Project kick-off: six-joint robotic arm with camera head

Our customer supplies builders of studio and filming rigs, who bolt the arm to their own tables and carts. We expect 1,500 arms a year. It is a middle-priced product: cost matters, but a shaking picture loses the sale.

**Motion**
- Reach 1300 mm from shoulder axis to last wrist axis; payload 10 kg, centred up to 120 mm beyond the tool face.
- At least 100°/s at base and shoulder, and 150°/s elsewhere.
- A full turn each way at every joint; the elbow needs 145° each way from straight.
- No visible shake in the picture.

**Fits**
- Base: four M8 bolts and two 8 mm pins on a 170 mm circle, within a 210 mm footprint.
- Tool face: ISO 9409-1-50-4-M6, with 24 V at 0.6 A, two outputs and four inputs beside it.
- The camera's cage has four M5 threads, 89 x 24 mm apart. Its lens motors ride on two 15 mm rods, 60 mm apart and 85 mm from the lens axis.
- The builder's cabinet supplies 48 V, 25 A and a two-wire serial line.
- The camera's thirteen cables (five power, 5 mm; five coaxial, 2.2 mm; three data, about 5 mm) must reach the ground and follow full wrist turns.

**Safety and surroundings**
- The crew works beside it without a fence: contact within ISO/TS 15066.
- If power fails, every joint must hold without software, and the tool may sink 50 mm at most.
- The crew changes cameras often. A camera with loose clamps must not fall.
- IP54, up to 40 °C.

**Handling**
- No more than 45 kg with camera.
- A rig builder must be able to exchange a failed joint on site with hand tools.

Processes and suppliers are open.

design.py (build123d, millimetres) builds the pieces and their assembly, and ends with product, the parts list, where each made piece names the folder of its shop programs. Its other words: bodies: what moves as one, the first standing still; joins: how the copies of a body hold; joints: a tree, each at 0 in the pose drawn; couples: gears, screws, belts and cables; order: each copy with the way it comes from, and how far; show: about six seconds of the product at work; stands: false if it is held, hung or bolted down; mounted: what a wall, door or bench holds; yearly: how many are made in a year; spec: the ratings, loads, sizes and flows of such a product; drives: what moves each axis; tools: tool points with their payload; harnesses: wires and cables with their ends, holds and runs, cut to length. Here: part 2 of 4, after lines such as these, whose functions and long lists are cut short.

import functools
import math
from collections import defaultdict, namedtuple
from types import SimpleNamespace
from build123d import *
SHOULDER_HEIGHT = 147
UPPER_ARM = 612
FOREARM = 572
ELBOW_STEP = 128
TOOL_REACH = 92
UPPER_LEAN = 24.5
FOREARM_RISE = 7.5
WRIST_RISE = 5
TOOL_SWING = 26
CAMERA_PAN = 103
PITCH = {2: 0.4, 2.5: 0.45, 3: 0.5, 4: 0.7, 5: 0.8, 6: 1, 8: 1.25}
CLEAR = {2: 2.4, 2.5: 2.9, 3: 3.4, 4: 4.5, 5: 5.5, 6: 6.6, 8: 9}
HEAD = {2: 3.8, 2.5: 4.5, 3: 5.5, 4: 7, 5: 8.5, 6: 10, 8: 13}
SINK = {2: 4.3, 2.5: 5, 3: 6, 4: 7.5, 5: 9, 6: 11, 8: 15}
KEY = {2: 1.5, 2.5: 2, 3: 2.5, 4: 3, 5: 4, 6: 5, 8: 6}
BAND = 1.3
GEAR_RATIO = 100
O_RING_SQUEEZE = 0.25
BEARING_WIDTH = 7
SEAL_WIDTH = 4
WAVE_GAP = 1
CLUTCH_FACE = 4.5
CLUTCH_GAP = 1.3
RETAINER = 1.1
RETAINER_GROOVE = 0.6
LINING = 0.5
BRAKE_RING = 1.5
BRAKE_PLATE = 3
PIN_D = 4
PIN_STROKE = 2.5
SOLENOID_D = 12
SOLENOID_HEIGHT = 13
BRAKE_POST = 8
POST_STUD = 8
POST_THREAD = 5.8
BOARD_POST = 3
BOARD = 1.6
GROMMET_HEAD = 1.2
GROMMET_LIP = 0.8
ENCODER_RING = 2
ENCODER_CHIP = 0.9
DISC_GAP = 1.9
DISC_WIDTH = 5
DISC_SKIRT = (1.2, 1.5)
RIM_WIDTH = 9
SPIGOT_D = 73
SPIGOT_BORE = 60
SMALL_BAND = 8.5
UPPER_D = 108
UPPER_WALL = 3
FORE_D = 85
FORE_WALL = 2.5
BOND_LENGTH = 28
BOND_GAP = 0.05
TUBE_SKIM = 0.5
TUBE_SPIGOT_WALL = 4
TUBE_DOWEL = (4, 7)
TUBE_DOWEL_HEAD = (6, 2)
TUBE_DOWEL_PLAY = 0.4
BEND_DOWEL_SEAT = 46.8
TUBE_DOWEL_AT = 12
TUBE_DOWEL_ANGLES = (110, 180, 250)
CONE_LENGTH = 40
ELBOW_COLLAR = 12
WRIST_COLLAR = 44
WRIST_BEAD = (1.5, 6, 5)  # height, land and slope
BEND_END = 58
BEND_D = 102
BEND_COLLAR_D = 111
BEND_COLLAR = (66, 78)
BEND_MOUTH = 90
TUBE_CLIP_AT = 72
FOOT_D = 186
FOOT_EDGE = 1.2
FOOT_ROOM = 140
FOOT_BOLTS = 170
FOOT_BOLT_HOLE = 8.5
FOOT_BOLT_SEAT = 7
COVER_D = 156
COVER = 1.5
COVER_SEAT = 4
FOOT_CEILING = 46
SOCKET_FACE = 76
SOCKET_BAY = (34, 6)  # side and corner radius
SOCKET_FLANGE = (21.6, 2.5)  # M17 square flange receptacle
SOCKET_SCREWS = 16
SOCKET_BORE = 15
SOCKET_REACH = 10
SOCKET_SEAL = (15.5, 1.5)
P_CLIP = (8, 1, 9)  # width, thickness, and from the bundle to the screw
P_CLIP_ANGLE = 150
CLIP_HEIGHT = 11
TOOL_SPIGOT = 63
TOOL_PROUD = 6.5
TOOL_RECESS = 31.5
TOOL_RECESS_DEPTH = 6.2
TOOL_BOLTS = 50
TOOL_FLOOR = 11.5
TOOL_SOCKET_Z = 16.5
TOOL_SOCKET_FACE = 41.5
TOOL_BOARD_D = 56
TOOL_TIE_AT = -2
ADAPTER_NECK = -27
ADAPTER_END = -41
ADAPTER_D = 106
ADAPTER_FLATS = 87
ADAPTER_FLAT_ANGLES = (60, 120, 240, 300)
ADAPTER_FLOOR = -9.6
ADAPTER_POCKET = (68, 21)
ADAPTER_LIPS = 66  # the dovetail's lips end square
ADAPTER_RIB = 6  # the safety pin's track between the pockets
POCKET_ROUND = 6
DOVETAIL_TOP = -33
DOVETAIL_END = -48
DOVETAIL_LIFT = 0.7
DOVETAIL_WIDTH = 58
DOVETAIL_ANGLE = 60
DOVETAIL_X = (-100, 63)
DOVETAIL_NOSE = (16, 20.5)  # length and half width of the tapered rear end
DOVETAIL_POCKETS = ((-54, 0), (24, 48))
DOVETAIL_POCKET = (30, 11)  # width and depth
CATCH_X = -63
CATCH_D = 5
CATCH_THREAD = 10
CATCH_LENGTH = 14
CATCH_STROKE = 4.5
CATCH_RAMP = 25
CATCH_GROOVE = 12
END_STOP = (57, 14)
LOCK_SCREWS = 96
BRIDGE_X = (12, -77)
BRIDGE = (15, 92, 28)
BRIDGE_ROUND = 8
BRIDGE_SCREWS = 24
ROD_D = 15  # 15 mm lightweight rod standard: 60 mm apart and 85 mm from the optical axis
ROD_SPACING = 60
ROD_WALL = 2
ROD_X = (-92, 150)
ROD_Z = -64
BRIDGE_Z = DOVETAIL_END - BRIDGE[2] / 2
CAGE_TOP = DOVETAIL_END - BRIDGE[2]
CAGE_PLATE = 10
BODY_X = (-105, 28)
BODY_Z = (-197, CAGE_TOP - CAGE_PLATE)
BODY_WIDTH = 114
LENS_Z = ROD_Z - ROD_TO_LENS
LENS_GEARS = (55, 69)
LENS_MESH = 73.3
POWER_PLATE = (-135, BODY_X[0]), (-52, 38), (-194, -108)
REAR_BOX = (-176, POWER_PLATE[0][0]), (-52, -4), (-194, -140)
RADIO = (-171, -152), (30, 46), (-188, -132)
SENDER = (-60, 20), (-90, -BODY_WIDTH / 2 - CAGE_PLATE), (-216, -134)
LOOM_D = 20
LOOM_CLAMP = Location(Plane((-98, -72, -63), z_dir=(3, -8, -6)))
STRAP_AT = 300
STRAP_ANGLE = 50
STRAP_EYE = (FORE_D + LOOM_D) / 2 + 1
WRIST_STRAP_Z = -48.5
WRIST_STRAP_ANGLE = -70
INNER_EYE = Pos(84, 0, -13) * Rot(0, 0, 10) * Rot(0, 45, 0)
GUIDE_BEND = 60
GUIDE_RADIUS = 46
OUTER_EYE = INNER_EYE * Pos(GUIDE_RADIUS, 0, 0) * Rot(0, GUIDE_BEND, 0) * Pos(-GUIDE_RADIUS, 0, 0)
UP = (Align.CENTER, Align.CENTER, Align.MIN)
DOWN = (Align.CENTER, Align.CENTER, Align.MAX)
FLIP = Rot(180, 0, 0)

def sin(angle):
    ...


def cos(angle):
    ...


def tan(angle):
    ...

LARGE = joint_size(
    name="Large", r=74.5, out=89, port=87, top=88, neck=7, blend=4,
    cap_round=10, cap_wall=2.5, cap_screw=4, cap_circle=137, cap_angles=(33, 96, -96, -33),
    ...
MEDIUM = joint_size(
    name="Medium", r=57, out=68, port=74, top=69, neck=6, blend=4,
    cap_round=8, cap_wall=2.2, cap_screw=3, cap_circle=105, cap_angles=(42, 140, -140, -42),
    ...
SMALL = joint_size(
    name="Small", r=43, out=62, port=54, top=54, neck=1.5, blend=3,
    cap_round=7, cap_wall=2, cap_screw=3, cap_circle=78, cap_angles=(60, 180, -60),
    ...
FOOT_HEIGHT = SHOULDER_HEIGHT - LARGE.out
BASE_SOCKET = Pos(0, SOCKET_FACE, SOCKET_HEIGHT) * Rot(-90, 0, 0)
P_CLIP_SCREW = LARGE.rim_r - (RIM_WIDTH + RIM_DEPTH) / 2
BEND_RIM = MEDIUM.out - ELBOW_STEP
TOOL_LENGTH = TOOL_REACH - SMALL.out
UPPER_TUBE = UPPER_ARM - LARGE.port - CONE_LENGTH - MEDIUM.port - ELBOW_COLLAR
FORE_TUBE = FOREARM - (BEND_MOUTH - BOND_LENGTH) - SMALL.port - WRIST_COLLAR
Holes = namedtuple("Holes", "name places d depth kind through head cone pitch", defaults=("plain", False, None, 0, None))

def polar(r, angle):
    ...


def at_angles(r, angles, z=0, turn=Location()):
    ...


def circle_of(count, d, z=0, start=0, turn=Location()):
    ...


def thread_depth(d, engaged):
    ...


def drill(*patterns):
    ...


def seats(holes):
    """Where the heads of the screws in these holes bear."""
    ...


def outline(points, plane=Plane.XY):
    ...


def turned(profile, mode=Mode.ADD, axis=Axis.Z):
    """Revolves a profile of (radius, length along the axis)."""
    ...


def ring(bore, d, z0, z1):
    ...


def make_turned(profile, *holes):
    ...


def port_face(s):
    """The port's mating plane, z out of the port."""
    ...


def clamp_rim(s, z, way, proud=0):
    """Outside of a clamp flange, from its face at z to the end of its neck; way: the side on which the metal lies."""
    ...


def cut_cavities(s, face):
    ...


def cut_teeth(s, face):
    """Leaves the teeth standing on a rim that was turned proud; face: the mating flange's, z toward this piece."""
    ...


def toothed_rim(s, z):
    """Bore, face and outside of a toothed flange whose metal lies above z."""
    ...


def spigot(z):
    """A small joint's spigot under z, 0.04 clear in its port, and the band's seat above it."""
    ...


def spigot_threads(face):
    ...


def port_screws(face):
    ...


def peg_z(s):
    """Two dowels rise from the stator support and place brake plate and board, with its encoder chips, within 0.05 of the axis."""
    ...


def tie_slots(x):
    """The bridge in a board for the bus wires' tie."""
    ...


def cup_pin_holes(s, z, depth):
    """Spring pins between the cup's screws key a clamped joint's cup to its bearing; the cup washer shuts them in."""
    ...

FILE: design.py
def make_flexspline(s):
    r, t, z, b = 0.4965 * 2.54 * s.gear, 0.03 * s.gear, s.cup_z, s.boss_d / 2
    profile = [
        (s.tube_d / 2, z, 0.4), (b, z), (b, z + t / 2), (r - 4 * t, z + t / 2), (r - t / 2, z + 4 * t), (r - t / 2, s.spline_z - t), (r, s.spline_z), (r, s.support_z),
        (r - 1.5 * t, s.support_z), (r - 1.5 * t, z + 4.5 * t), (r - 4.5 * t, z + 1.5 * t), (b, z + 1.5 * t), (b, z + s.boss), (s.tube_d / 2, z + s.boss),
    ]
    pins = [cup_pin_holes(s, z + s.boss, s.boss)] if s.cup_pin else []
    return make_turned(profile, Holes("cup screws", circle_of(s.cup_screws, s.cup_circle, z + s.boss), s.cup_screw[0] + 0.5, s.boss), *pins)


def make_wave_generator(s):
    """Rigid cam with a large bore, its hub inside the cup, and the flexible ball bearing."""
    pitch, top, hub = 2.54 * s.gear, s.support_z - 0.3, s.nose / 2 + 3
    ball, track, mid = 0.07 * pitch, 0.41 * pitch, s.spline_z + s.spline_width / 2
    with BuildPart() as cam:
        turned([(s.nose / 2, s.spline_z - s.cam_hub, 0.3), (hub, s.spline_z - s.cam_hub), (hub, s.spline_z), (0.477 * pitch, s.spline_z, 0.4), (0.477 * pitch, top), (s.nose / 2, top, 0.4)])
        turned(ring(2 * track - 0.8 * ball, 2 * track + 0.8 * ball, mid + 0.3, top), Mode.SUBTRACT)
        with Locations(*circle_of(23, 2 * track, mid, 5)):
            Sphere(ball / 2)
    return cam.part


def make_bearing_inner_ring(s):
    r = s.journal / 2
    return make_turned([(r, 0, 0.4), (r + 1.9, 0), (r + 1.9, 2), (r + 4.4, 2, 0.9), (r + 4.4, 5, 0.9), (r + 1.9, 5), (r + 1.9, BEARING_WIDTH), (r, BEARING_WIDTH, 0.4)])


def make_bearing_outer_ring(s):
    r = s.race_d / 2
    return make_turned([(r - 1.9, 0), (r, 0, 0.4), (r, BEARING_WIDTH, 0.4), (r - 1.9, BEARING_WIDTH), (r - 1.9, 4.5), (r - 1.55, 4.15), (r - 1.55, 2.85), (r - 1.9, 2.5)])


def make_steady_inner_ring(s):
    r, section, width = s.steady[0] / 2, (s.steady[1] - s.steady[0]) / 2, s.steady[2]
    land, crest, low, high = r + 0.3 * section, r + 0.76 * section, 0.3 * width, 0.7 * width
    return make_turned([(r, 0, 0.3), (land, 0), (land, low), (crest, low, 0.12 * width), (crest, high, 0.12 * width), (land, high), (land, width), (r, width, 0.3)])


def make_steady_outer_ring(s):
    r, section, width = s.steady[1] / 2, (s.steady[1] - s.steady[0]) / 2, s.steady[2]
    land, track = r - 0.32 * section, r - 0.24 * section + 0.01
    return make_turned([(land, 0), (r, 0, 0.2), (r, width, 0.2), (land, width), (land, 0.66 * width), (track, 0.59 * width), (track, 0.41 * width), (land, 0.34 * width)])


def make_o_ring(bore, cord):
    with BuildPart() as seal:
        Torus((bore + cord) / 2, cord / 2)
    return seal.part


def make_spring_pin(d, length):
    """As it sits in its hole."""
    with BuildPart() as pin:
        turned([(0.3 * d, 0), (d / 2, 0, 0.5), (d / 2, length, 0.5), (0.3 * d, length)])
        Box(d, 0.8, length, align=(Align.MIN, Align.CENTER, Align.MIN), mode=Mode.SUBTRACT)
    return pin.part


def make_wave_spring(wave, d, gap):
    """At its free height, about the middle of its gap; d: its mean diameter."""
    swing, half = (gap + wave.squeeze - wave.strip) / 2, 180 / wave.waves
    with BuildPart() as spring:
        for k in range(2 * wave.waves):
            angles = [half * (k + step / 6) for step in range(7)]
            with BuildSketch(*[Plane((*polar(d / 2, a), gap / 2 + swing * cos(wave.waves * a)), (*polar(1, a), 0), (*polar(1, a - 90), 0)) for a in angles]):
                Rectangle(wave.width, wave.strip)
            loft()
    return spring.part


def make_wave_washer(s):
    return make_wave_spring(s.rotor_wave, s.rotor_wave_d, WAVE_GAP)


def make_clutch_spring(s):
    return make_wave_spring(s.clutch_wave, s.clutch_wave_d, CLUTCH_GAP)


def make_brake_lining(s):
    return make_turned(ring(2 * s.hub_r + 0.2, 2 * (s.hub_r + CLUTCH_FACE), 0, LINING))


def make_retaining_ring(s):
    return make_turned(ring(2 * (s.hub_r - RETAINER_GROOVE), 2 * s.hub_r + 5.4, 0, RETAINER))


def make_grommet(s):
    """0.2 tight in the board, whose underside is z = 0, with a lip on each side. It grips the bus wires, and its tail keeps them off the
    cable tube's end; the slit is left out"""
    bore, r, top = s.bundle / 2, s.tube_bore / 2 + 0.6, BOARD + 0.8
    lip = [(bore + 2, -GROMMET_LIP), (r + GROMMET_LIP, -GROMMET_LIP, 0.5), (r + GROMMET_LIP, 0)]
    return make_turned([(bore, -4, 0.5), (bore + 1.4, -4), *lip, (r, 0), (r, BOARD), (r + GROMMET_HEAD, BOARD), (r + GROMMET_HEAD, top), (bore, top, 1.2)])


def make_thermal_pad(size):
    """At its free thickness, 0.5 more than the gap under the transistors or the bare board."""
    with BuildPart() as pad:
        Box(*size, align=UP)
    return pad.part


def make_lip_seal(shaft, bore):
    """Free shape: 0.3 tight on the shaft and 0.2 tight in the bore."""
    a, b = shaft / 2 - 0.15, bore / 2 + 0.1
    return make_turned([(a, 0.6), (a + 1, 0.3), (a + 1.4, SEAL_WIDTH - 1), (b - 0.9, SEAL_WIDTH - 1), (b - 0.9, 0), (b, 0), (b, SEAL_WIDTH, 0.3), (a + 0.6, SEAL_WIDTH), (a, 1.2)])


def make_stator_stack(s):
    yoke = s.stator_d / 2 - s.stator_rim - 0.6
    with BuildPart() as stack:
        with BuildSketch(Plane.XY.offset(s.stack_z)):
            Circle(s.stator_d / 2)
            Circle(yoke, mode=Mode.SUBTRACT)
            with PolarLocations((yoke + s.stator_bore / 2) / 2, s.slots):
                Rectangle(yoke - s.stator_bore / 2 + 1, 1.5 * s.stator_bore / s.slots)
            Circle(s.stator_bore / 2, mode=Mode.SUBTRACT)
        extrude(amount=s.stack)
    return stack.part


def make_stator_windings(s):
    inner, outer, low = s.stator_bore / 2 + 1.3, s.stator_d / 2 - s.stator_rim, s.stack_z - s.overhang
    with BuildPart() as windings:
        turned([(inner, low, 1), (outer, low, 1), (outer, s.winding_top, 0.3), (inner, s.winding_top, 1)])
        add(make_stator_stack(s), mode=Mode.SUBTRACT)
    return windings.part


def make_magnet_rotor(s):
    r = s.stator_bore / 2 - 0.6
    with BuildPart() as rotor:
        with BuildSketch(Plane.XY.offset(s.stack_z)):
            Circle(r)
            Circle(s.rotor_bore / 2, mode=Mode.SUBTRACT)
            with PolarLocations(r, 28 if s is LARGE else 20):
                Rectangle(4, 0.5, mode=Mode.SUBTRACT)
        extrude(amount=s.stack)
        chamfer(rotor.edges().filter_by(GeomType.CIRCLE).group_by(SortBy.RADIUS)[0], 0.4)
    return rotor.part


def make_output_encoder_ring(s):
    """A steel disc with master and nonius track in a ferrite layer 6.75 wide; each Hall row lies 1.4 or more inside that layer's edges."""
    bore, r = s.steady[0] / 2, s.nonius[2] / 2
    hub = [(r - 6.75, ENCODER_RING), (r - 6.75, ENCODER_RING - 0.5), (bore, ENCODER_RING - 0.5)] if r - bore > 8 else [(bore, ENCODER_RING)]
    return make_turned([(bore, 0, 0.3), (r, 0), (r, ENCODER_RING), *hub])


def make_motor_encoder_ring(s):
    """A reflecting code disc that lies on the brake hub, z = 0, with a skirt over the hub's rim."""
    top, bore, seat, skirt = s.board_z - ENCODER_CHIP - DISC_GAP - s.hub_top, s.disc_r - DISC_WIDTH, s.disc_seat / 2, DISC_SKIRT[1]
    return make_turned([(bore, 0), (seat, 0), (seat, -skirt, 0.3), (s.disc_r, -skirt), (s.disc_r, top), (bore, top)])


def make_brake_solenoid():
    """Tubular; its shoulder is z = 0, and its spring pushes the pin out when the coil is off."""
    r, guide, head = SOLENOID_D / 2, PIN_D / 2 + 0.03, PIN_D / 2 + 1.05
    return make_turned([(guide, -BRAKE_PLATE), (4, -BRAKE_PLATE, 0.2), (4, 0), (r, 0), (r, SOLENOID_HEIGHT, 0.6), (0, SOLENOID_HEIGHT), (0, 10), (head, 10), (head, 5 - PIN_STROKE), (guide, 5 - PIN_STROKE)])


def make_brake_pin():
    """Lifted, 0.8 over the toothed ring; dropped, it covers the whole thickness of a tooth."""
    r, nose = PIN_D / 2, -BRAKE_PLATE - 1.3
    return make_turned([(0, nose), (r, nose, 0.2), (r, 5), (r + 1, 5), (r + 1, 10), (0, 10)])


def make_dowel(d, length):
    return make_turned([(0, 0), (d / 2, 0, 0.4), (d / 2, length, 0.4), (0, length)])


def make_headed_dowel():
    """Its head bears on z = 0; its shank is 0.02 tight in the reamed hole."""
    (d, length), (head, height) = TUBE_DOWEL, TUBE_DOWEL_HEAD
    return make_turned([(0, -length), (d / 2 + 0.01, -length, 0.4), (d / 2 + 0.01, 0), (head / 2, 0), (head / 2, height, 0.2), (0, height)])


def make_standoff(d):
    with BuildPart() as standoff:
        with BuildSketch():
            RegularPolygon((d + 2) / 2, 6, major_radius=False)
        extrude(amount=BRAKE_POST)
        Cylinder(d / 2, POST_STUD, align=DOWN)
        with Locations((0, 0, BRAKE_POST)):
            Cylinder(d / 2, POST_THREAD, align=DOWN, mode=Mode.SUBTRACT)
    return standoff.part


def make_spacer(d):
    return make_turned(ring(d + 0.2, 2 * d, 0, BOARD_POST))


def make_screw(d, length, head="cap"):
    """ISO 4762 cap, ISO 7380 button, ISO 10642 countersunk or ISO 4026 set screw."""
    r = d / 2
    top = {
        "cap": [(r, 0), (HEAD[d] / 2, 0), (HEAD[d] / 2, d, 0.1 * d), (0, d)],
        "button": [(r, 0), (0.95 * d, 0), (0.95 * d, 0.08 * d), (0.8 * d, 0.3 * d), (0.42 * d, 0.55 * d), (0, 0.55 * d)],
        "countersunk": [(r, -0.62 * d), (1.12 * d, 0), (0, 0)],
        "set": [(r, 0, 0.1 * d), (0, 0)],
    }[head]
    with BuildPart() as screw:
        turned([(0, -length), (r, -length, 0.12 * d), *top])
        with BuildSketch(Plane.XY.offset(top[-1][1])):
            RegularPolygon(KEY[d] * {"cap": 0.5, "set": 0.31}.get(head, 0.4), 6, major_radius=False)
        extrude(amount=-d * (0.55 if head in ("cap", "set") else 0.35), mode=Mode.SUBTRACT)
    return screw.part


def make_tube_clip(bundle, wall_r):
    """The bundle runs along y through the origin; the pad sticks inside a tube."""
    with BuildPart() as clip:
        with BuildSketch(Plane.XZ):
            Circle(bundle / 2 + 1.3)
            Rectangle(3, CLIP_HEIGHT, align=(Align.CENTER, Align.MIN))
            with Locations((0, CLIP_HEIGHT)):
                Rectangle(16, 1.8, align=(Align.CENTER, Align.MAX))
            with Locations((0, CLIP_HEIGHT - wall_r)):
                Circle(wall_r - 0.02, mode=Mode.INTERSECT)
            Circle(bundle / 2, mode=Mode.SUBTRACT)
            Rectangle(1.6, 5, align=(Align.CENTER, Align.MAX), mode=Mode.SUBTRACT)
        extrude(amount=3, both=True)
    return clip.part


def make_p_clip(bundle):
    """The bundle runs along y through the origin; the two legs, drawn shut, lie against a ceiling."""
    width, t, reach = P_CLIP
    with BuildPart() as clip:
        with BuildSketch(Plane.XZ):
            Circle(bundle / 2 + t)
            with Locations((0, bundle / 2 + t)):
                Rectangle(reach + 4, 2 * t, align=(Align.MIN, Align.MAX))
            Circle(bundle / 2, mode=Mode.SUBTRACT)
        extrude(amount=width / 2, both=True)
        with Locations((reach, 0)):
            Cylinder(CLEAR[3] / 2, 2 * bundle, mode=Mode.SUBTRACT)
    return clip.part


def make_flange_socket():
    """Its flange bears on z = 0, with a groove for the O-ring."""
    (side, thick), (bore, cord) = SOCKET_FLANGE, SOCKET_SEAL
    with BuildPart() as socket:
        with BuildSketch():
            RectangleRounded(side, side, 2.5)
            with GridLocations(SOCKET_SCREWS, SOCKET_SCREWS, 2, 2):
                Circle(1.35, mode=Mode.SUBTRACT)
        extrude(amount=thick)
        turned([(0, -SOCKET_REACH), (SOCKET_BORE / 2 - 0.1, -SOCKET_REACH, 0.5), (SOCKET_BORE / 2 - 0.1, 0), (0, 0)])
        turned([(7, thick), (8.5, thick), (8.5, 17, 0.5), (7, 17)])
        turned(ring(bore - 0.7, bore + 2 * cord + 0.1, 0, cord * (1 - O_RING_SQUEEZE)), Mode.SUBTRACT)
    return socket.part


def make_panel_socket(thread, reach, flats, nose, length):
    """Its flange bears on z = 0; the thread points to -z."""
    with BuildPart() as socket:
        with BuildSketch():
            RegularPolygon(flats / 2, 6, major_radius=False)
        extrude(amount=3)
        Cylinder(thread / 2, reach, align=DOWN)
        turned(ring(nose - 2.5, nose, 3, length))
    return socket.part


# ---------------------------------------------------------------- foot, tubes, elbow and tool flange


def foot_profile():
    s, room = LARGE, FOOT_ROOM / 2
    shoulder, bore = FOOT_HEIGHT - s.neck, s.rim_r - RIM_WIDTH
    return [
        (COVER_D / 2 + 0.3, 0), (FOOT_D / 2, 0, 0.5), (FOOT_D / 2, FOOT_EDGE), (s.r, shoulder),
        *clamp_rim(s, FOOT_HEIGHT, -1)[::-1], (bore, FOOT_HEIGHT, 0.5), (bore, FOOT_CEILING), (room, FOOT_CEILING, 2.5), (room, COVER_SEAT), (COVER_D / 2 + 0.3, COVER_SEAT),
    ]


def foot_holes():
    top, wall = FOOT_HEIGHT - LARGE.neck, SOCKET_FACE - FOOT_ROOM / 2
    return [
        Holes("anchor bolts", circle_of(4, FOOT_BOLTS, top, 45), FOOT_BOLT_HOLE, top, through=True, head=(SINK[8], top - FOOT_BOLT_SEAT)),
        Holes("locating pins", circle_of(2, FOOT_BOLTS, 0, turn=FLIP), 8, 7, "ream"),
        Holes("cover threads", circle_of(4, (FOOT_ROOM + COVER_D) / 2, COVER_SEAT, 22.5, FLIP), 3, thread_depth(3, 6.5), "tap"),
        Holes("clip thread", [Pos(*polar(P_CLIP_SCREW, P_CLIP_ANGLE), FOOT_CEILING) * FLIP], 3, thread_depth(3, 6), "tap"),
        Holes("socket bore", [BASE_SOCKET], SOCKET_BORE, wall + 2.5, through=True),
        Holes("socket threads", [BASE_SOCKET * p for p in circle_of(4, SOCKET_SCREWS * math.sqrt(2), 0, 45)], 2.5, wall + 3, "tap", True),
    ]


def make_foot():
    with BuildPart() as foot:
        turned(foot_profile())
        cut_cavities(LARGE, Pos(0, 0, FOOT_HEIGHT))
        side, corner = SOCKET_BAY
        with BuildSketch(Plane(BASE_SOCKET)):  # room for the driver and the plug's nut
            RectangleRounded(side, side, corner)
        extrude(amount=FOOT_D / 2 - SOCKET_FACE, mode=Mode.SUBTRACT)
        drill(*foot_holes())
    return foot.part


def make_foot_cover():
    with BuildPart() as cover:
        with BuildSketch():
            Circle(COVER_D / 2 - 0.2)
            with Locations(*[(p.position.X, p.position.Y) for p in foot_holes()[2].places]):
                Circle(CLEAR[3] / 2, mode=Mode.SUBTRACT)
        extrude(amount=COVER)
    return cover.part


def tube_spigot(d, wall, z):
    """A fitting's shoulder at z and its bonded spigot in the tube's bored seat."""
    r = d / 2 - wall + TUBE_SKIM - BOND_GAP
    return [(d / 2, z), (r, z), (r, z + BOND_LENGTH, 0.8), (r - TUBE_SPIGOT_WALL, z + BOND_LENGTH, 0.5)]


def tube_seat(d, wall, z, way):
    """The bored seat in a tube's end at z; way: the side on which the tube lies."""
    r = d / 2 - wall
    return [(r + TUBE_SKIM, z, 0.5), (r + TUBE_SKIM, z + way * (BOND_LENGTH + 1)), (r, z + way * (BOND_LENGTH + 1 + TUBE_SKIM))]


def tube_dowels(end, r, d, depth, kind="plain", head=None):
    """Three headed dowels, unevenly spaced, clock a bonded seat and back its glue. Each is tight in the fitting, where its head
    stops it, and 0.2 clear all round in the tube, where the glue fills the gap. end: the tube's, with z into the tube"""
    places = [end * Rot(0, 0, angle) * Pos(r, 0, TUBE_DOWEL_AT) * Rot(0, 90, 0) for angle in TUBE_DOWEL_ANGLES]
    return Holes("tube dowels", places, d, depth, kind, True, head)


def spigot_dowels(end, d, wall):
    return tube_dowels(end, d / 2 - wall + TUBE_SKIM - BOND_GAP, TUBE_DOWEL[0], TUBE_SPIGOT_WALL + 0.5, "ream")


def cone_dowels():
    return spigot_dowels(Pos(0, 0, CONE_LENGTH), UPPER_D, UPPER_WALL)


def elbow_collar_dowels():
    return spigot_dowels(Pos(0, 0, ELBOW_COLLAR), UPPER_D, UPPER_WALL)


def bend_dowels():
    head = TUBE_DOWEL_HEAD[0] + TUBE_DOWEL_PLAY, BEND_COLLAR_D / 2 - BEND_DOWEL_SEAT
    return tube_dowels(Rot(0, 90, 0) * Pos(0, 0, BEND_MOUTH - BOND_LENGTH), BEND_COLLAR_D / 2, TUBE_DOWEL[0], (BEND_COLLAR_D - FORE_D) / 2 + 1, "ream", head)


def wrist_collar_dowels():
    return spigot_dowels(Pos(0, 0, WRIST_COLLAR) * Rot(0, 0, 180), FORE_D, FORE_WALL)


def upper_tube_holes():
    return [tube_dowels(end, UPPER_D / 2, TUBE_DOWEL_HEAD[0] + TUBE_DOWEL_PLAY, UPPER_WALL + 0.5) for end in (Location(), Pos(0, 0, UPPER_TUBE) * FLIP)]


def forearm_tube_holes():
    """The dowels' tips enter at the elbow, their heads at the wrist."""
    ends = (Location(), TUBE_DOWEL[0]), (Pos(0, 0, FORE_TUBE) * FLIP, TUBE_DOWEL_HEAD[0])
    return [tube_dowels(end, FORE_D / 2, d + TUBE_DOWEL_PLAY, FORE_WALL + 0.5) for end, d in ends]


def shoulder_cone_profile():
    s, r = LARGE, UPPER_D / 2
    bore, blend = r - UPPER_WALL + TUBE_SKIM - BOND_GAP - TUBE_SPIGOT_WALL, 16
    sweep = [(r + blend * (1 - cos(a)), CONE_LENGTH - 1 - blend * sin(a)) for a in range(48, -1, -8)]
    return [
        *toothed_rim(s, 0), (s.port_r, s.neck), (s.port_r, s.neck + 5, 1), *sweep, *tube_spigot(UPPER_D, UPPER_WALL, CONE_LENGTH),
        (bore, CONE_LENGTH - 6), (s.rim_r - RIM_WIDTH, CONE_LENGTH - 18),
    ]


def make_shoulder_cone():
    with BuildPart() as cone:
        turned(shoulder_cone_profile())
        cut_teeth(LARGE, Location())
        drill(cone_dowels())
    return cone.part


def elbow_collar_profile():
    s, end = MEDIUM, tube_spigot(UPPER_D, UPPER_WALL, ELBOW_COLLAR)
    return [*toothed_rim(s, 0), (s.port_r, s.neck), (s.port_r, s.neck + 2.5), *end, (end[-1][0], ELBOW_COLLAR + 1), (s.rim_r - RIM_WIDTH, ELBOW_COLLAR - 2)]


def make_elbow_collar():
    with BuildPart() as collar:
        turned(elbow_collar_profile())
        cut_teeth(MEDIUM, Location())
        drill(elbow_collar_dowels())
    return collar.part


def wrist_collar_profile():
    s, end = SMALL, tube_spigot(FORE_D, FORE_WALL, WRIST_COLLAR)
    height, land, slope = WRIST_BEAD
    bead = [(s.port_r, WRIST_COLLAR - land - 2 * slope), (s.r + height, WRIST_COLLAR - land - slope), (s.r + height, WRIST_COLLAR - slope)]
    return [*spigot(0), (s.port_r, s.neck), *bead, *end, (end[-1][0], 7), (SPIGOT_BORE / 2, 1)]


def make_wrist_collar():
    return make_turned(wrist_collar_profile(), spigot_threads(Location()), wrist_collar_dowels())


def upper_tube_profile():
    r = UPPER_D / 2
    return [(r, 0), (r, UPPER_TUBE), *tube_seat(UPPER_D, UPPER_WALL, UPPER_TUBE, -1), *tube_seat(UPPER_D, UPPER_WALL, 0, 1)[::-1]]


def make_upper_tube():
    return make_turned(upper_tube_profile(), *upper_tube_holes())


def forearm_tube_profile():
    """Turned outside for the elbow bend, and bored for the wrist collar."""
    r = FORE_D / 2
    return [(r - FORE_WALL, 0), (r - TUBE_SKIM, 0, 0.5), (r - TUBE_SKIM, BOND_LENGTH), (r, BOND_LENGTH + TUBE_SKIM), (r, FORE_TUBE), *tube_seat(FORE_D, FORE_WALL, FORE_TUBE, -1)]


def make_forearm_tube():
    return make_turned(forearm_tube_profile(), *forearm_tube_holes())

def bend_sweep(wall):
    """Round sections that fan about the inside corner, from the elbow's axis to the forearm's."""
    r0, r1, z0 = MEDIUM.port_r, BEND_D / 2, BEND_RIM + MEDIUM.neck + 1
    sections = []
    for angle in range(0, 91, 10):
        inside = Vector(r0 + (BEND_END - r0) * (1 - cos(angle)), 0, z0 + (-r1 - z0) * sin(angle))
        outside = Vector(BEND_END - (BEND_END + r0) * cos(angle), 0, z0 + (r1 - z0) * sin(angle))
        across = (inside - outside).normalized()
        plane = Plane((inside + outside) / 2, x_dir=across, z_dir=across.cross(Vector(0, 1, 0)))
        sections.append(Wire.make_circle((inside - outside).length / 2 - wall, plane))
    return Solid.make_loft(sections)


def bend_skin(stock=0):
    z0, lip = BEND_RIM + MEDIUM.neck + 1, FORE_D / 2 + 2
    collar = [(BEND_COLLAR_D / 2, x) for x in BEND_COLLAR]
    with BuildPart(mode=Mode.PRIVATE) as skin:
        add(bend_sweep(0))
        turned(ring(0, 2 * MEDIUM.port_r, BEND_RIM - stock, z0))
        turned([(0, BEND_END), (BEND_D / 2, BEND_END), *collar, (lip, BEND_MOUTH - 1), (lip, BEND_MOUTH + stock), (0, BEND_MOUTH + stock)], axis=Axis.X)
    return skin.part


def bend_room(stock=0):
    s, z0 = MEDIUM, BEND_RIM + MEDIUM.neck + 1
    bore, seat, inner = s.rim_r - RIM_WIDTH - stock, FORE_D / 2 - TUBE_SKIM + BOND_GAP - stock, BEND_D / 2 - s.wall
    stop = BEND_MOUTH - BOND_LENGTH + stock
    with BuildPart(mode=Mode.PRIVATE) as room:
        add(bend_sweep(s.wall))
        turned([(0, BEND_END), (inner, BEND_END), (FORE_D / 2 - FORE_WALL, BEND_END + 1), (FORE_D / 2 - FORE_WALL, stop), (seat, stop), (seat, BEND_MOUTH + stock), (0, BEND_MOUTH + stock)], axis=Axis.X)
        split(bisect_by=Plane.XY.offset(z0 + 4))
        turned(ring(0, 2 * bore, BEND_RIM - stock, z0 + 6))
    return room.part


def make_elbow_bend():
    s = MEDIUM
    with BuildPart() as bend:
        add(bend_skin())
        add(bend_room(), mode=Mode.SUBTRACT)
        turned([*clamp_rim(s, BEND_RIM, 1), (BEND_MOUTH, BEND_RIM + s.neck), (BEND_MOUTH, BEND_RIM)], Mode.SUBTRACT)  # the band's shoulder runs out over the collar
        cut_cavities(s, Pos(0, 0, BEND_RIM) * FLIP)
        drill(bend_dowels())
    return bend.part


def tool_flange_profile():
    """The tool face is z = 0."""
    r, seat = SMALL.r, TOOL_LENGTH - SMALL_BAND
    return [
        (0, TOOL_RECESS_DEPTH), (TOOL_RECESS / 2, TOOL_RECESS_DEPTH), (TOOL_RECESS / 2, 0, 0.5), (TOOL_SPIGOT / 2 - 0.01, 0, 1), (TOOL_SPIGOT / 2 - 0.01, TOOL_PROUD),
        (r, TOOL_PROUD, 1), (r, seat), (r - BAND, seat), (r - BAND, TOOL_LENGTH), (SPIGOT_D / 2, TOOL_LENGTH, 0.5), (SPIGOT_D / 2, TOOL_FLOOR), (0, TOOL_FLOOR),
    ]


def tool_flange_holes():
    return [
        Holes("tool threads", circle_of(4, TOOL_BOLTS, 0, 45, FLIP), 6, 8, "tap"),
        Holes("tool pin", circle_of(1, TOOL_BOLTS, 0, 0, FLIP), 6, TOOL_RECESS_DEPTH, "ream"),
        Holes("board threads", circle_of(2, TOOL_BOARD_D - 8, TOOL_FLOOR, 90), 2.5, thread_depth(2.5, 5.4), "tap"),
        Holes("socket thread", [Pos(SMALL.r + 1, 0, TOOL_SOCKET_Z) * Rot(0, 90, 0)], 8, 8.5, "tap", True, (12, SMALL.r + 1 - TOOL_SOCKET_FACE), pitch=0.5),
        port_screws(Pos(0, 0, TOOL_LENGTH)),
    ]


def make_tool_flange():
    return make_turned(tool_flange_profile(), *tool_flange_holes())


def make_tool_board():
    with BuildPart() as board:
        with BuildSketch():
            Circle(TOOL_BOARD_D / 2)
            with PolarLocations(TOOL_BOARD_D / 2 - 4, 2, 90):
                Circle(1.35, mode=Mode.SUBTRACT)
            add(tie_slots(TOOL_TIE_AT), mode=Mode.SUBTRACT)
        extrude(amount=BOARD)
    return board.part


# ---------------------------------------------------------------- camera mount


def dovetail_section(top, end):
    """(y, z) of a 60 degree dovetail between two heights."""
    a, b = (DOVETAIL_WIDTH / 2 - (DOVETAIL_TOP - z) / tan(DOVETAIL_ANGLE) for z in (top, end))
    return [(-b, end), (b, end), (a, top), (-a, top)]


def adapter_profile():
    r, lip = SMALL.r, TOOL_PROUD - 0.5
    return [
        (0, ADAPTER_END), (ADAPTER_D / 2, ADAPTER_END, 1), (ADAPTER_D / 2, ADAPTER_NECK, 1.5), (r, ADAPTER_NECK), (r, lip, 0.6),
        (TOOL_SPIGOT / 2 + 0.02, lip, 0.6), (TOOL_SPIGOT / 2 + 0.02, 0), (0, 0),
    ]


def adapter_pockets():
    """The middles of the two pockets in which the tool screws' heads lie."""
    return [(0, side * (ADAPTER_RIB + ADAPTER_POCKET[1]) / 2) for side in (1, -1)]


def adapter_holes():
    return [
        Holes("tool screws", circle_of(4, TOOL_BOLTS, ADAPTER_FLOOR, 45, FLIP), CLEAR[6], -ADAPTER_FLOOR, through=True),
        Holes("tool pin", circle_of(1, TOOL_BOLTS, 0), 6, 6.2, "ream"),
        Holes("lock screws", circle_of(2, LOCK_SCREWS, ADAPTER_NECK, 20), 6, ADAPTER_NECK - DOVETAIL_TOP, "tap", True),
    ]


def catch_ramp():
    """The top of the round groove at the dovetail's front mouth that presses the safety pin down as the plate goes in; z runs down the slope."""
    return Pos(ADAPTER_D / 2, 0, DOVETAIL_TOP + CATCH_STROKE) * Rot(0, -90 - CATCH_RAMP, 0)


def make_camera_adapter():
    with BuildPart() as adapter:
        turned(adapter_profile())
        with Locations(*[Rot(0, 0, angle) * Pos(ADAPTER_FLATS / 2, 0, ADAPTER_END) for angle in ADAPTER_FLAT_ANGLES]):
            Box(ADAPTER_D / 2, ADAPTER_D, ADAPTER_NECK - ADAPTER_END, align=(Align.MIN, Align.CENTER, Align.MIN), mode=Mode.SUBTRACT)
        extrude(outline(dovetail_section(DOVETAIL_TOP, ADAPTER_END - 1), Plane.YZ), amount=ADAPTER_D, both=True, mode=Mode.SUBTRACT)
        with Locations(*[Rot(0, 0, angle) * Pos(ADAPTER_LIPS / 2, 0, ADAPTER_END) for angle in (0, 180)]):
            Box(ADAPTER_D / 2, ADAPTER_D, DOVETAIL_TOP - ADAPTER_END, align=(Align.MIN, Align.CENTER, Align.MIN), mode=Mode.SUBTRACT)
        with BuildSketch(Plane.XY.offset(DOVETAIL_TOP)):
            with Locations(*adapter_pockets()):
                RectangleRounded(*ADAPTER_POCKET, POCKET_ROUND)
        extrude(amount=ADAPTER_FLOOR - DOVETAIL_TOP, mode=Mode.SUBTRACT)
        with Locations(catch_ramp() * Pos(-CATCH_GROOVE / 2, 0, 0)):
            Cylinder(CATCH_GROOVE / 2, 8 * CATCH_STROKE, mode=Mode.SUBTRACT)
        drill(*adapter_holes())
    return adapter.part


def dovetail_plate_section():
    (_, end), (b, _), (a, top), _ = dovetail_section(DOVETAIL_TOP - DOVETAIL_LIFT - 1.2, DOVETAIL_END)
    return [(-b, end), (b, end), (a, top), (a, top + 1.2), (-a, top + 1.2), (-a, top)]


def dovetail_plate_holes():
    """The safety pin stands behind the adapter and the stop screw before it, so the unlocked plate can't slide out either way."""
    top = DOVETAIL_TOP - DOVETAIL_LIFT
    places = [Pos(x, side * BRIDGE_SCREWS / 2, top) for x in BRIDGE_X for side in (1, -1)]
    return [
        Holes("cage screws", places, CLEAR[5], top - DOVETAIL_END, through=True, head=(10, 5.2)),
        Holes("safety pin", [Pos(CATCH_X, 0, top)], CATCH_THREAD, top - DOVETAIL_END, "tap", True, pitch=1),
        Holes("stop screw", [Pos(*END_STOP, top)], 5, top - DOVETAIL_END, "tap", True),
    ]


def dovetail_nose(side):
    """One flank of the tapered rear end, which finds the groove from 3 mm aside."""
    length, half = DOVETAIL_NOSE
    return [(DOVETAIL_X[0], side * half), (DOVETAIL_X[0] + length, side * DOVETAIL_WIDTH / 2)]


def make_dovetail_plate():
    with BuildPart() as plate:
        extrude(outline(dovetail_plate_section(), Plane.YZ.offset(DOVETAIL_X[0])), amount=DOVETAIL_X[1] - DOVETAIL_X[0], dir=(1, 0, 0))
        for side in (1, -1):
            extrude(outline([*dovetail_nose(side), (DOVETAIL_X[0], side * DOVETAIL_WIDTH / 2)]), amount=-DOVETAIL_END, dir=(0, 0, -1), mode=Mode.SUBTRACT)
        width, depth = DOVETAIL_POCKET
        with BuildSketch(Plane.XY.offset(DOVETAIL_END)):
            for start, end in DOVETAIL_POCKETS:
                with Locations(((start + end) / 2, 0)):
                    RectangleRounded(end - start, width, POCKET_ROUND)
        extrude(amount=depth, mode=Mode.SUBTRACT)
        drill(*dovetail_plate_holes())
    return plate.part


def make_catch_sleeve():
    """Its top is z = 0, with a slot for the driver; the spring under the pin's head is inside."""
    r, guide = CATCH_THREAD / 2, CATCH_D / 2 + 0.03
    with BuildPart() as sleeve:
        turned([(0, -CATCH_LENGTH), (r, -CATCH_LENGTH, 0.5), (r, 0, 0.5), (guide, 0), (guide, -3), (guide + 1, -3), (guide + 1, -6 - CATCH_STROKE), (0, -6 - CATCH_STROKE)])
        Box(1.2, CATCH_THREAD, 1, align=DOWN, mode=Mode.SUBTRACT)
    return sleeve.part


def make_catch_pin():
    r = CATCH_D / 2
    return make_turned([(0, -6), (r + 1, -6), (r + 1, -3), (r, -3), (r, CATCH_STROKE, 0.5), (0, CATCH_STROKE)])


def rod_bridge_holes():
    (x, y, z), rods = (size / 2 for size in BRIDGE), ROD_Z - BRIDGE_Z
    return [
        Holes("rod seats", [Pos(x, side * ROD_SPACING / 2, rods) * Rot(0, 90, 0) for side in (1, -1)], ROD_D + 0.1, 2 * x, "ream", True),
        Holes("cage screws", [Pos(0, side * BRIDGE_SCREWS / 2, z) for side in (1, -1)], CLEAR[5], 2 * z, through=True),
        Holes("rod screws", [Pos(0, side * y, rods) * Rot(-90 * side, 0, 0) for side in (1, -1)], 4, y - ROD_SPACING / 2 - 5, "tap", True),
    ]


def make_rod_bridge():
    with BuildPart() as bridge:
        Box(*BRIDGE)
        fillet(bridge.edges().filter_by(Axis.X), BRIDGE_ROUND)
        drill(*rod_bridge_holes())
    return bridge.part


def make_rod():
    return make_turned(ring(ROD_D - 2 * ROD_WALL, ROD_D, 0, ROD_X[1] - ROD_X[0]))


def block(x, y, z, edge=0, mode=Mode.ADD):
    """A box between the given limits, its edges broken."""
    box = Pos(min(x), min(y), min(z)) * Solid.make_box(*(abs(b - a) for a, b in (x, y, z)))
    add(box.chamfer(edge, None, box.edges()) if edge else box, mode=mode)


# Mouths of the round sockets, z outward
CAMERA_SOCKETS = [Pos(-85, BODY_WIDTH / 2 + 7, -113 - 18 * k) * Rot(-90, 0, 0) for k in range(4)]
CAGE_SOCKETS = [Pos(-12 - 22 * k, BODY_WIDTH / 2 + 6, CAGE_TOP - 3) * Rot(-90, 0, 0) for k in range(3)]
BOX_SOCKETS = [Pos(BODY_X[0] - 15, POWER_PLATE[1][0] - 4, -126 - 24 * k) * Rot(90, 0, 0) for k in range(3)]
REAR_SOCKETS = [Pos(x, REAR_BOX[1][0] - 4, z) * Rot(90, 0, 0) for x, z in ((-146, -152), (-162, -160), (-150, -178))]
BOX_TOP_SOCKETS = [Pos(BODY_X[0] - 17, 26 - 18 * k, POWER_PLATE[2][1] + 4) for k in range(2)]
RADIO_SOCKETS = [Pos(x, sum(RADIO[1]) / 2, RADIO[2][1] + 4) for x in (-166, -157)]
MOTOR_SOCKETS = [Pos(side * 17, 40, -12) * Rot(0, 90 * side, 0) for side in (-1, 1)]
AERIAL = Pos(-162, RADIO[1][1], -138) * Rot(-90, 0, 0)


def round_sockets(*mouths, d=13, length=4):
    with Locations(*mouths):
        Cylinder(d / 2, length, align=DOWN)
        Cylinder(0.35 * d, 1.5, align=DOWN, mode=Mode.SUBTRACT)


def screw_heads(*places):
    with Locations(*places):
        Cylinder(2.2, 0.8, align=UP)
        Cylinder(0.9, 0.8, align=UP, mode=Mode.SUBTRACT)


def on_side(y, spots):
    """Places at (x, z) on a face that looks along y."""
    return [Pos(x, y, z) * Rot(-math.copysign(90, y), 0, 0) for x, z in spots]


def make_camera_body():
    (rear, front), (low, top), side = BODY_X, BODY_Z, BODY_WIDTH / 2
    with BuildPart() as body:
        block(BODY_X, (-side, side), BODY_Z, 7)
        block((-60, -2), (side - 2, side + 4), (-182, -136), 2.5)  # card door
        block((-98, -72), (side - 2, side + 3), (-178, -102), 2)  # connector panel
        for way in (1, -1):  # cooling slots
            with Locations(*[(-2 - 5 * k, way * side, -114) for k in range(12)]):
                Box(2.4, 5, 32, mode=Mode.SUBTRACT)
        with Locations(*[Pos(12, side, -108 - 17 * k) * Rot(-90, 0, 0) for k in range(5)]):  # buttons
            Cylinder(4, 2, align=UP)
        with Locations(*on_side(side, [(-8 - 11 * k, low + 10.5) for k in range(5)])):  # keys under the door
            Box(7, 4, 1.2, align=UP)
        block((2.5, 3.5), (side - 1, side), (low, top), mode=Mode.SUBTRACT)  # seam of the front cover
        screw_heads(*on_side(side, [(16, top - 10), (16, low + 10), (-66, top - 10), (-66, -132), (-66, low + 10)]))
        round_sockets(*CAMERA_SOCKETS)
        with Locations(Pos(front, 0, LENS_Z) * Rot(0, 90, 0)):  # PL mount, 54 mm throat
            Cylinder(42, 22, align=UP)
        with BuildSketch(Plane.YZ.offset(front + 22)):
            with Locations((0, LENS_Z)):
                Circle(46)
                SlotOverall(124, 14, rotation=50)
                Circle(27, mode=Mode.SUBTRACT)
        extrude(amount=12)
    return body.part


def make_lens():
    """Along z from the mount's flange: grip ring, iris gear, focus gear, front barrel."""
    with BuildPart() as lens:
        turned([
            (0, -12), (27, -12), (27, 0), (40, 0), (46, 8), (46, 14), (51, 14, 1), (51, 24, 1), (48, 24), (48, 30), (52, 32), (52, 60), (50, 60), (50, 64),
            (53, 64), (53, 74), (51, 74), (51, 78), (54, 80), (54, 100), (57, 103), (57, 126, 1.5), (52, 126), (45, 112), (0, 112),
        ])
        with BuildSketch(*[Plane.XY.offset(z - 5) for z in LENS_GEARS]):
            with PolarLocations(53, 72):
                Rectangle(3, 1.8)
        extrude(amount=10)
    return lens.part


def make_front_glass():
    with BuildPart() as glass:
        with BuildSketch(Plane.XZ):
            with BuildLine():
                Polyline((0, 121), (0, 112), (44, 112), (44, 113))
                TangentArc((0, 121), (44, 113), tangent=(1, 0))
            make_face()
        revolve(axis=Axis.Z)
    return glass.part


def make_camera_cage():
    (rear, front), (low, top), side = BODY_X, BODY_Z, BODY_WIDTH / 2
    outer = -side - CAGE_PLATE
    with BuildPart() as cage:
        block(BODY_X, (outer, side), (top, CAGE_TOP), 2)
        block((rear + 30, front - 4), (outer, side - 28), (low - 5, low), 2)
        for x in (rear + 30, front - 24):  # side bars
            block((x, x + 20), (outer, -side), (low - 3, top + 6), 2)
        block((rear + 32, front - 6), (outer, -side - 1), (-165, -145), 2)
        round_sockets(*CAGE_SOCKETS, d=14, length=16)
        with BuildSketch(Plane(LOOM_CLAMP)):  # cable clamp
            Circle(LOOM_D / 2 + 3.5)
        extrude(amount=5, both=True)
        with Locations((LOOM_CLAMP.position.X - 1, outer + 3, CAGE_TOP - 3)):
            Cylinder(4.5, 8, align=UP)
        with Locations(LOOM_CLAMP):
            Cylinder(LOOM_D / 2, 2 * LOOM_D, mode=Mode.SUBTRACT)
        drill(cage_threads())
    return cage.part


def cage_threads():
    return Holes("mount", [Pos(p.position.X, p.position.Y, CAGE_TOP) for p in dovetail_plate_holes()[0].places], 5, CAGE_PLATE)


def make_power_box():
    """A plate on the camera's back, the box behind it, and the lens radio upright on a bracket at its left corner."""
    (back, _), (right, left), (_, top) = REAR_BOX
    (rear, front), (inner, outer), (foot, _) = RADIO
    with BuildPart() as box:
        block(*POWER_PLATE, 3)
        block((back, POWER_PLATE[0][0] + 6), *REAR_BOX[1:], 6)
        block((back + 10, POWER_PLATE[0][0] + 4), (right + 3, left - 3), (top - 8, top + 24), 4)
        with Locations(*[(back, (right + left) / 2, -154 - 7 * k) for k in range(5)]):  # cooling slots
            Box(3, 30, 2.4, mode=Mode.SUBTRACT)
        block(*RADIO, 3)
        block((front - 6, POWER_PLATE[0][0] + 8), (inner - 6, inner + 5), (foot + 2, foot + 14), 1.5)
        screw_heads(*on_side(outer, [((rear + front) / 2, z) for z in (-150, -178)]))
        round_sockets(*BOX_SOCKETS, *REAR_SOCKETS)
        round_sockets(*RADIO_SOCKETS, *BOX_TOP_SOCKETS, d=6)
    return box.part


def make_video_sender():
    (rear, front), (face, _), (low, top) = SENDER
    with BuildPart() as sender:
        block(*SENDER, 4)
        with Locations(*[(rear + 16 + 6 * k, face, (low + top) / 2) for k in range(9)]):  # cooling ribs
            Box(2.4, 4, top - low - 28, mode=Mode.SUBTRACT)
        screw_heads(*on_side(face, [(x, z) for x in (rear + 8, front - 8) for z in (low + 8, top - 8)]))
    return sender.part


def make_aerial():
    with BuildPart() as aerial:
        Cylinder(3, 9, align=UP)
        with Locations(Pos(0, 0, 7) * Rot(-4, -10, 0)):  # the whip, tilted at its knuckle
            Cone(1.8, 1.3, 40, align=UP)
    return aerial.part


def make_lens_motor():
    """Its origin is on the rod, which runs along x; the pinion meshes with the lens's gear."""
    pinion = (LENS_MESH - ROD_SPACING / 2, LENS_Z - ROD_Z)
    with BuildPart() as motor:
        with BuildSketch(Plane.YZ):
            SlotCenterPoint((14, 0), (0, 0), 28)
            Polygon((18, 12), (18, -20), (32, -78), (56, -78), (56, -24), (46, 12), align=None)
            with Locations(pinion):
                Circle(17)
            Circle(ROD_D / 2, mode=Mode.SUBTRACT)
        extrude(amount=13, both=True)
        with BuildSketch(Plane.YZ):
            with Locations(pinion):
                Circle(18.5)
                with PolarLocations(18.5, 26, 180 / 26):
                    Rectangle(3, 1.8)
        extrude(amount=4, both=True)
        with Locations(Pos(0, 49, -52)):  # motor can
            Cylinder(12, 56)
        round_sockets(*MOTOR_SOCKETS)
        screw_heads(*[Pos(side * 13, y, z) * Rot(0, 90 * side, 0) for side in (1, -1) for y, z in ((24, 6), (42, 6), (26, -32), (33, -62))])
        with Locations(Pos(0, 0, 13)):  # clamp screw
            Cylinder(3, 6, align=UP)
        with Locations(Pos(0, 0, 19)):
            Cylinder(8, 6, align=UP)
    return motor.part


def make_loom_strap():
    """A doubled elastic cord round the forearm, with an eye for the loom on +x."""
    with BuildPart() as strap:
        with BuildSketch() as shape:
            Circle(FORE_D / 2 + 3)
            with Locations((STRAP_EYE, 0)):
                Circle(LOOM_D / 2 + 3)
            fillet(shape.vertices().filter_by(lambda v: abs(v.Y) > 1), 12)
            Circle(FORE_D / 2, mode=Mode.SUBTRACT)
            with Locations((STRAP_EYE, 0)):
                Circle(LOOM_D / 2, mode=Mode.SUBTRACT)
        extrude(amount=6, both=True)
        fillet([edge for face in strap.faces().filter_by(Plane.XY) for edge in face.outer_wire().edges()], 2.4)
        turned([(FORE_D / 2 + 0.8, 0), (FORE_D / 2 + 3.2, -2), (FORE_D / 2 + 3.2, 2)], Mode.SUBTRACT)
    return strap.part


def make_wrist_strap():
    """A band round the last joint's housing, with an arm on +x whose two eyes lead the loom up from the camera and outward."""
    wall = LOOM_D / 2 + 3.5
    with BuildPart() as strap:
        turned([(SMALL.r, -4.5), (SMALL.r + 2.5, -4.5, 1), (SMALL.r + 2.5, 4.5, 1), (SMALL.r, 4.5)])
        reach, _, height = (INNER_EYE * Pos(1 - wall, 0, 0)).position
        with BuildSketch(Plane.XZ):  # arm, with a heel on the housing
            Polygon((SMALL.r, -3), (reach - 3, height - 2), (reach + 3, height + 2), (reach, height + 6), (SMALL.r, 12), align=None)
        extrude(amount=4, both=True)
        with BuildSketch(Plane(INNER_EYE)):  # back of the bend
            with Locations((-wall, 0)):
                Rectangle(5, 9)
        revolve(axis=Axis((GUIDE_RADIUS, 0, 0), (0, 1, 0)).located(INNER_EYE), revolution_arc=GUIDE_BEND)
        with Locations(INNER_EYE, OUTER_EYE):
            Cylinder(wall, 12)
            Cylinder(LOOM_D / 2, 14, mode=Mode.SUBTRACT)
    return strap.part


# ---------------------------------------------------------------- skeleton


def frame(origin, x, z):
    return Location(Plane(origin, x_dir=x, z_dir=z))


def point(place, x=0, y=0, z=0):
    return [round(v, 3) for v in (place * Pos(x, y, z)).position]


def way(place, x=0, y=0, z=0):
    return [round(v, 6) for v in ((place * Pos(x, y, z)).position - place.position).normalized()]


BACK = Vector(0, 1, 0)
ALONG_UPPER = Vector(-sin(UPPER_LEAN), 0, cos(UPPER_LEAN))
ALONG_FORE = Vector(-cos(FOREARM_RISE), 0, sin(FOREARM_RISE))
ALONG_WRIST = Vector(-cos(WRIST_RISE), 0, sin(WRIST_RISE))
ALONG_TOOL = BACK.cross(-ALONG_WRIST) * cos(TOOL_SWING) - BACK * sin(TOOL_SWING)

J1 = frame((0, 0, SHOULDER_HEIGHT), -BACK, (0, 0, 1))
J2 = frame(point(J1, LARGE.port + LARGE.out), ALONG_UPPER, -BACK)
J3 = frame(point(J2, UPPER_ARM), -ALONG_UPPER, -BACK)
BEND = frame(point(J3, z=-ELBOW_STEP), ALONG_FORE, BACK)
J4 = frame(point(BEND, FOREARM), -ALONG_FORE, BACK)
J5 = frame(point(J4, z=-SMALL.out - SMALL.port), BACK, -ALONG_WRIST)
J6 = frame(point(J5, z=-SMALL.out - SMALL.port), -ALONG_WRIST, -ALONG_TOOL)
TOOL = J6 * Pos(0, 0, -TOOL_REACH) * Rot(0, 0, 180 - CAMERA_PAN)
FORE = BEND * Rot(0, 90, 0)
STRAP = frame(point(BEND, STRAP_AT), ALONG_FORE.cross(BACK) * sin(STRAP_ANGLE) - BACK * cos(STRAP_ANGLE), ALONG_FORE)
WRIST_STRAP = J6 * Pos(0, 0, WRIST_STRAP_Z) * Rot(0, 0, WRIST_STRAP_ANGLE)
TUBE_CLIP = BEND * Pos(TUBE_CLIP_AT, 0, CLIP_HEIGHT + FORE_WALL - FORE_D / 2) * FLIP * Rot(0, 0, 90)
FOOT_CLIP = Rot(0, 0, P_CLIP_ANGLE) * Pos(P_CLIP_SCREW - P_CLIP[2], 0, FOOT_CEILING - LARGE.bundle / 2 - P_CLIP[1])
TOOL_SOCKET = TOOL * seats(tool_flange_holes()[3])[0] * Rot(0, 0, 30)

# Name, size, housing, the face that its output is fixed to, the housing's link, the output's link
AXES = [
    ("J1", LARGE, J1, Pos(0, 0, FOOT_HEIGHT), "shoulder", "base"),
    ("J2", LARGE, J2, J1 * port_face(LARGE), "upper arm", "shoulder"),
    ("J3", MEDIUM, J3, BEND * Pos(0, 0, BEND_RIM) * FLIP, "upper arm", "forearm"),
    ("J4", SMALL, J4, J5 * port_face(SMALL), "forearm", "wrist 1"),
    ("J5", SMALL, J5, J6 * port_face(SMALL), "wrist 1", "wrist 2"),
    ("J6", SMALL, J6, TOOL * Pos(0, 0, TOOL_LENGTH), "wrist 2", "tool"),
]
LINKS = ["base", "shoulder", "upper arm", "forearm", "wrist 1", "wrist 2", "tool"]


# ---------------------------------------------------------------- pieces, places and order

BLACK = "#232325 paint"
ANODISED = "#232325 anodised"
pieces, places, bodies = {}, defaultdict(list), {link: [] for link in LINKS}
joins, joints, couples, drives, order, fitted = [], [], [], [], [], {}


def made(name, material, finish, **more):
    pieces[name] = {"folder": name.lower().replace(" ", "_"), "material": material, "finish": finish, **more}
    return name


def bought(name, sold_as, material, finish, grams, **more):
    pieces[name] = {"bought": sold_as, "material": material, "finish": finish, "grams": grams, **more}
    return name


def put(piece, body, *where):
    """Places copies of a piece on a body and gives their names."""
    names = [f"{piece}-{len(places[piece]) + k + 1}" for k in range(len(where))]
    places[piece] += where
    bodies.setdefault(body, []).extend(names)
    return names


def screws(d, length, body, where, head="cap"):
    """Cap screws are class 12.9. All but those through the plastic caps go in with threadlocker."""
    standard = {"cap": "ISO4762", "button": "ISO7380", "countersunk": "ISO10642", "set": "ISO4026"}[head]
    name = f"{head.capitalize()} screw M{d}x{length}"
    pieces[name] = {"bought": f"{standard} M{d}x{length}", "finish": "blackened steel"}
    return put(name, body, *where)


def threads(*patterns):
    return [{"male": False, "d": h.d, "pitch": PITCH[h.d], "from": point(p), "to": point(p, z=-h.depth)} for h in patterns for p in h.places]


def male_thread(d, pitch, length):
    return {"male": True, "d": d, "pitch": pitch, "from": [0, 0, 0], "to": [0, 0, -length]}


def standoffs(d, body, where):
    both = [male_thread(d, PITCH[d], POST_STUD), *threads(Holes("", [Pos(0, 0, BRAKE_POST)], d, POST_THREAD))]
    sold_as = f"male-female hexagon standoff M{d} x {BRAKE_POST} + {POST_STUD}, steel"
    return put(bought(f"Standoff M{d}x{BRAKE_POST}", sold_as, "steel", "zinc steel", round(0.45 * d, 1), threads=both), body, *where)


def spacers(d, body, where):
    return put(bought(f"Board spacer M{d}", f"spacer sleeve {d + 0.2} x {2 * d:g} x {BOARD_POST}", "aluminium", "aluminium", round(0.05 * d, 2)), body, *where)


def dowels(d, length, body, where):
    name = f"Dowel {d}x{length}"
    pieces[name] = {"bought": f"ISO2338 {d}x{length}", "finish": "blackened steel"}  # m6 in H7 holes; the fit is light
    return put(name, body, *where)


def spring_pins(size, body, where, *holders):
    """Each pin's middle lies at its place, in the face between the two pieces that it keys."""
    d, length = size
    name = bought(f"Spring pin {d}x{length}", f"slotted spring pin ISO 8752 {d} x {length}", "spring steel", "blackened steel", round(0.004 * d * d * length, 1))
    pins = put(name, body, *[place * Pos(0, 0, -length / 2) for place in where])
    joins.extend([pin, holder, "press"] for pin in pins for holder in holders)
    return pins


def o_ring(name, size, body, place):
    pieces[name] = {"bought": "ORING {:g}x{:g}".format(*size), "material": "rubber NBR", "finish": "black rubber"}
    return put(name, body, place)


def wave_spring(name, wave, d, gap):
    """Sold by its load, E b t^3 n^4 s / (2.4 d^3), at its fitted height."""
    newtons = 206000 * wave.width * wave.strip**3 * wave.waves**4 * wave.squeeze / (2.4 * d**3)
    sold_as = f"wave spring washer {d + wave.width:g} x {d - wave.width:g} x {wave.strip}, {wave.waves} waves, {newtons:.0f} N at {gap} mm"
    return bought(name, sold_as, "spring steel", "blackened steel", round(0.025 * d * wave.width * wave.strip, 1), flexible=True)


def join(a, b, how):
    joins.append([a[0], b[0], how])


def step(copies, place, z=0, x=0, y=0, travel=170):
    return {"put": copies, "from": way(place, x, y, z), "travel": travel}


def group(name, steps, place, z=0, x=0, travel=200):
    return [{"group": name, "steps": steps}, step(["@" + name], place, z, x, travel=travel)]


def motor_steps(axis, s, at, link, steady):
    """Stator support with the motor, its shaft, bearings, seals, wave generator and the brake's turning parts.
    The shaft seal follows the rotor, and the steady bearing goes into the bare hub, so an anvil reaches behind each press fit."""
    n, rotor = s.name, f"{axis} rotor"
    motor = f"frameless torque motor {s.stator_d} x {s.stack}, bore {s.rotor_bore}, {s.motor_torque} N m, {s.motor_peak} N m peak, {s.torque_constant} N m/A, 48 V"
    bearing = f"thin section ball bearing {s.journal} x {s.race_d} x {BEARING_WIDTH}, sealed, clearance C3"
    support = put(made(f"{n} stator support", "aluminium 6061-T6", "aluminium"), link, at)
    stator = put(bought(f"{n} stator stack", motor, "laminated silicon steel", "steel", s.grams["stack"]), link, at)
    stator += put(bought(f"{n} stator windings", motor, "copper, potted", "copper", s.grams["windings"]), link, at)
    magnets = put(bought(f"{n} magnet rotor", motor, "steel with NdFeB magnets", "grey steel", s.grams["rotor"]), rotor, at)
    shaft = put(made(f"{n} rotor shaft", "alloy steel 42CrMo4", "bright steel"), rotor, at)
    front, rear = (
        put(bought(f"{n} bearing outer ring", bearing, "bearing steel", "ground steel", 0.3 * s.race_d), link, at * Pos(0, 0, z))
        + put(bought(f"{n} bearing inner ring", bearing, "bearing steel", "ground steel", 0.3 * s.race_d), rotor, at * Pos(0, 0, z))
        for z in (s.front_z, s.rear_z)
    )
    seal = put(bought(f"{n} shaft seal", f"lip seal G {s.journal} x {s.seal_d} x {SEAL_WIDTH}, NBR", "rubber NBR", "black rubber", 3), link, at * Pos(0, 0, s.support_z + s.gland - 0.1))
    inner_seal = put(bought(f"{n} tube seal", f"lip seal G {s.tube_d} x {s.nose} x {SEAL_WIDTH}, NBR", "rubber NBR", "black rubber", 2), rotor, at * Pos(0, 0, s.spline_z - SEAL_WIDTH))
    # 257, 150 or 75 N hold the rotor on the front bearing's shoulder against the gear's thrust, 207, 120 or 56 N at peak torque
    washer = put(wave_spring(f"{n} wave washer", s.rotor_wave, s.rotor_wave_d, WAVE_GAP), link, at * Pos(0, 0, s.rear_z + BEARING_WIDTH))
    shield = put(made(f"{n} end shield", "aluminium 6061-T6", "aluminium"), link, at)
    spots = [at * p for p in at_angles(s.post_r, s.stand_angles, s.shield_top)]
    posts = screws(s.post, POST_STUD, link, spots) if s.seat_angles else standoffs(s.post, link, spots)
    pegs = dowels(s.post, s.peg, link, [at * p for p in at_angles(s.post_r, s.peg_angles, peg_z(s))])
    joins.extend([peg, support[0], "press"] for peg in pegs)
    cam = put(bought(f"{n} wave generator", reducer(s), "bearing steel", "bright steel", s.grams["cam"]), rotor, at)
    hub = put(made(f"{n} brake hub", "alloy steel 42CrMo4", "bright steel"), rotor, at)
    lining = bought(f"{n} brake lining", f"friction washer {2 * s.hub_r:g} x {2 * (s.hub_r + CLUTCH_FACE):g} x {LINING}, dry friction 0.35", "phenolic laminate", "brown plastic", 0.5)
    lower, upper = (put(lining, rotor, at * Pos(0, 0, z)) for z in (s.star_z - LINING, s.star_z + BRAKE_RING))
    star = put(made(f"{n} toothed ring", "spring steel", "steel"), f"{axis} clutch", at * Pos(0, 0, s.star_z))
    preload = put(made(f"{n} preload ring", "spring steel", "steel"), rotor, at * Pos(0, 0, s.preload_z))
    spring = put(wave_spring(f"{n} clutch spring", s.clutch_wave, s.clutch_wave_d, CLUTCH_GAP), rotor, at * Pos(0, 0, s.spring_z))
    retainer = put(bought(f"{n} retaining ring", f"spiral retaining ring for a {2 * s.hub_r:g} mm shaft, {RETAINER} thick", "spring steel", "blackened steel", round(0.18 * s.hub_r, 1)), rotor, at * Pos(0, 0, s.retainer_z))
    for a, b, how in ((stator, support, "glue"), (magnets, shaft, "glue"), (seal, support, "press"), (inner_seal, cam, "press"), (cam, shaft, "press"),
                      (front, support, "press"), (front[1:], shaft, "press"), (rear[1:], shaft, "press"), (hub, shaft, "press"), (upper, hub, "glue"), (lower, preload, "glue")):
        join(a, b, how)
    fitted[axis] = SimpleNamespace(stator=stator, magnets=magnets, cam=cam, hub=hub, clutch=star + lower)
    return [
        {"put": support}, step(front, at, 1), step(stator, at, 1),
        *group(f"{axis} rotor", [{"put": shaft}, step(magnets, at, 1), step(rear, at, 1)], at, 1),
        step(washer, at, 1), step(shield, at, 1), step(posts + pegs, at, 1), step(seal, at, -1), step(cam, at, -1), step(inner_seal, at, -1),
        *group(f"{axis} brake", [{"put": hub}, step(steady, at, 1), *(step(layer, at, -1) for layer in (upper, star, lower, preload, spring)), {"put": retainer, "in_place": "wound"}], at, 1),
    ]


def reducer(s):
    return f"strain wave reducer, {s.gear_kind}hollow-cam cup set {s.gear}, {GEAR_RATIO} to 1, {s.gear_limit} N m mean load"


def gap_pad(size):
    return "self-adhesive thermal gap pad {} x {} x {}, 6 W/m K".format(*size)
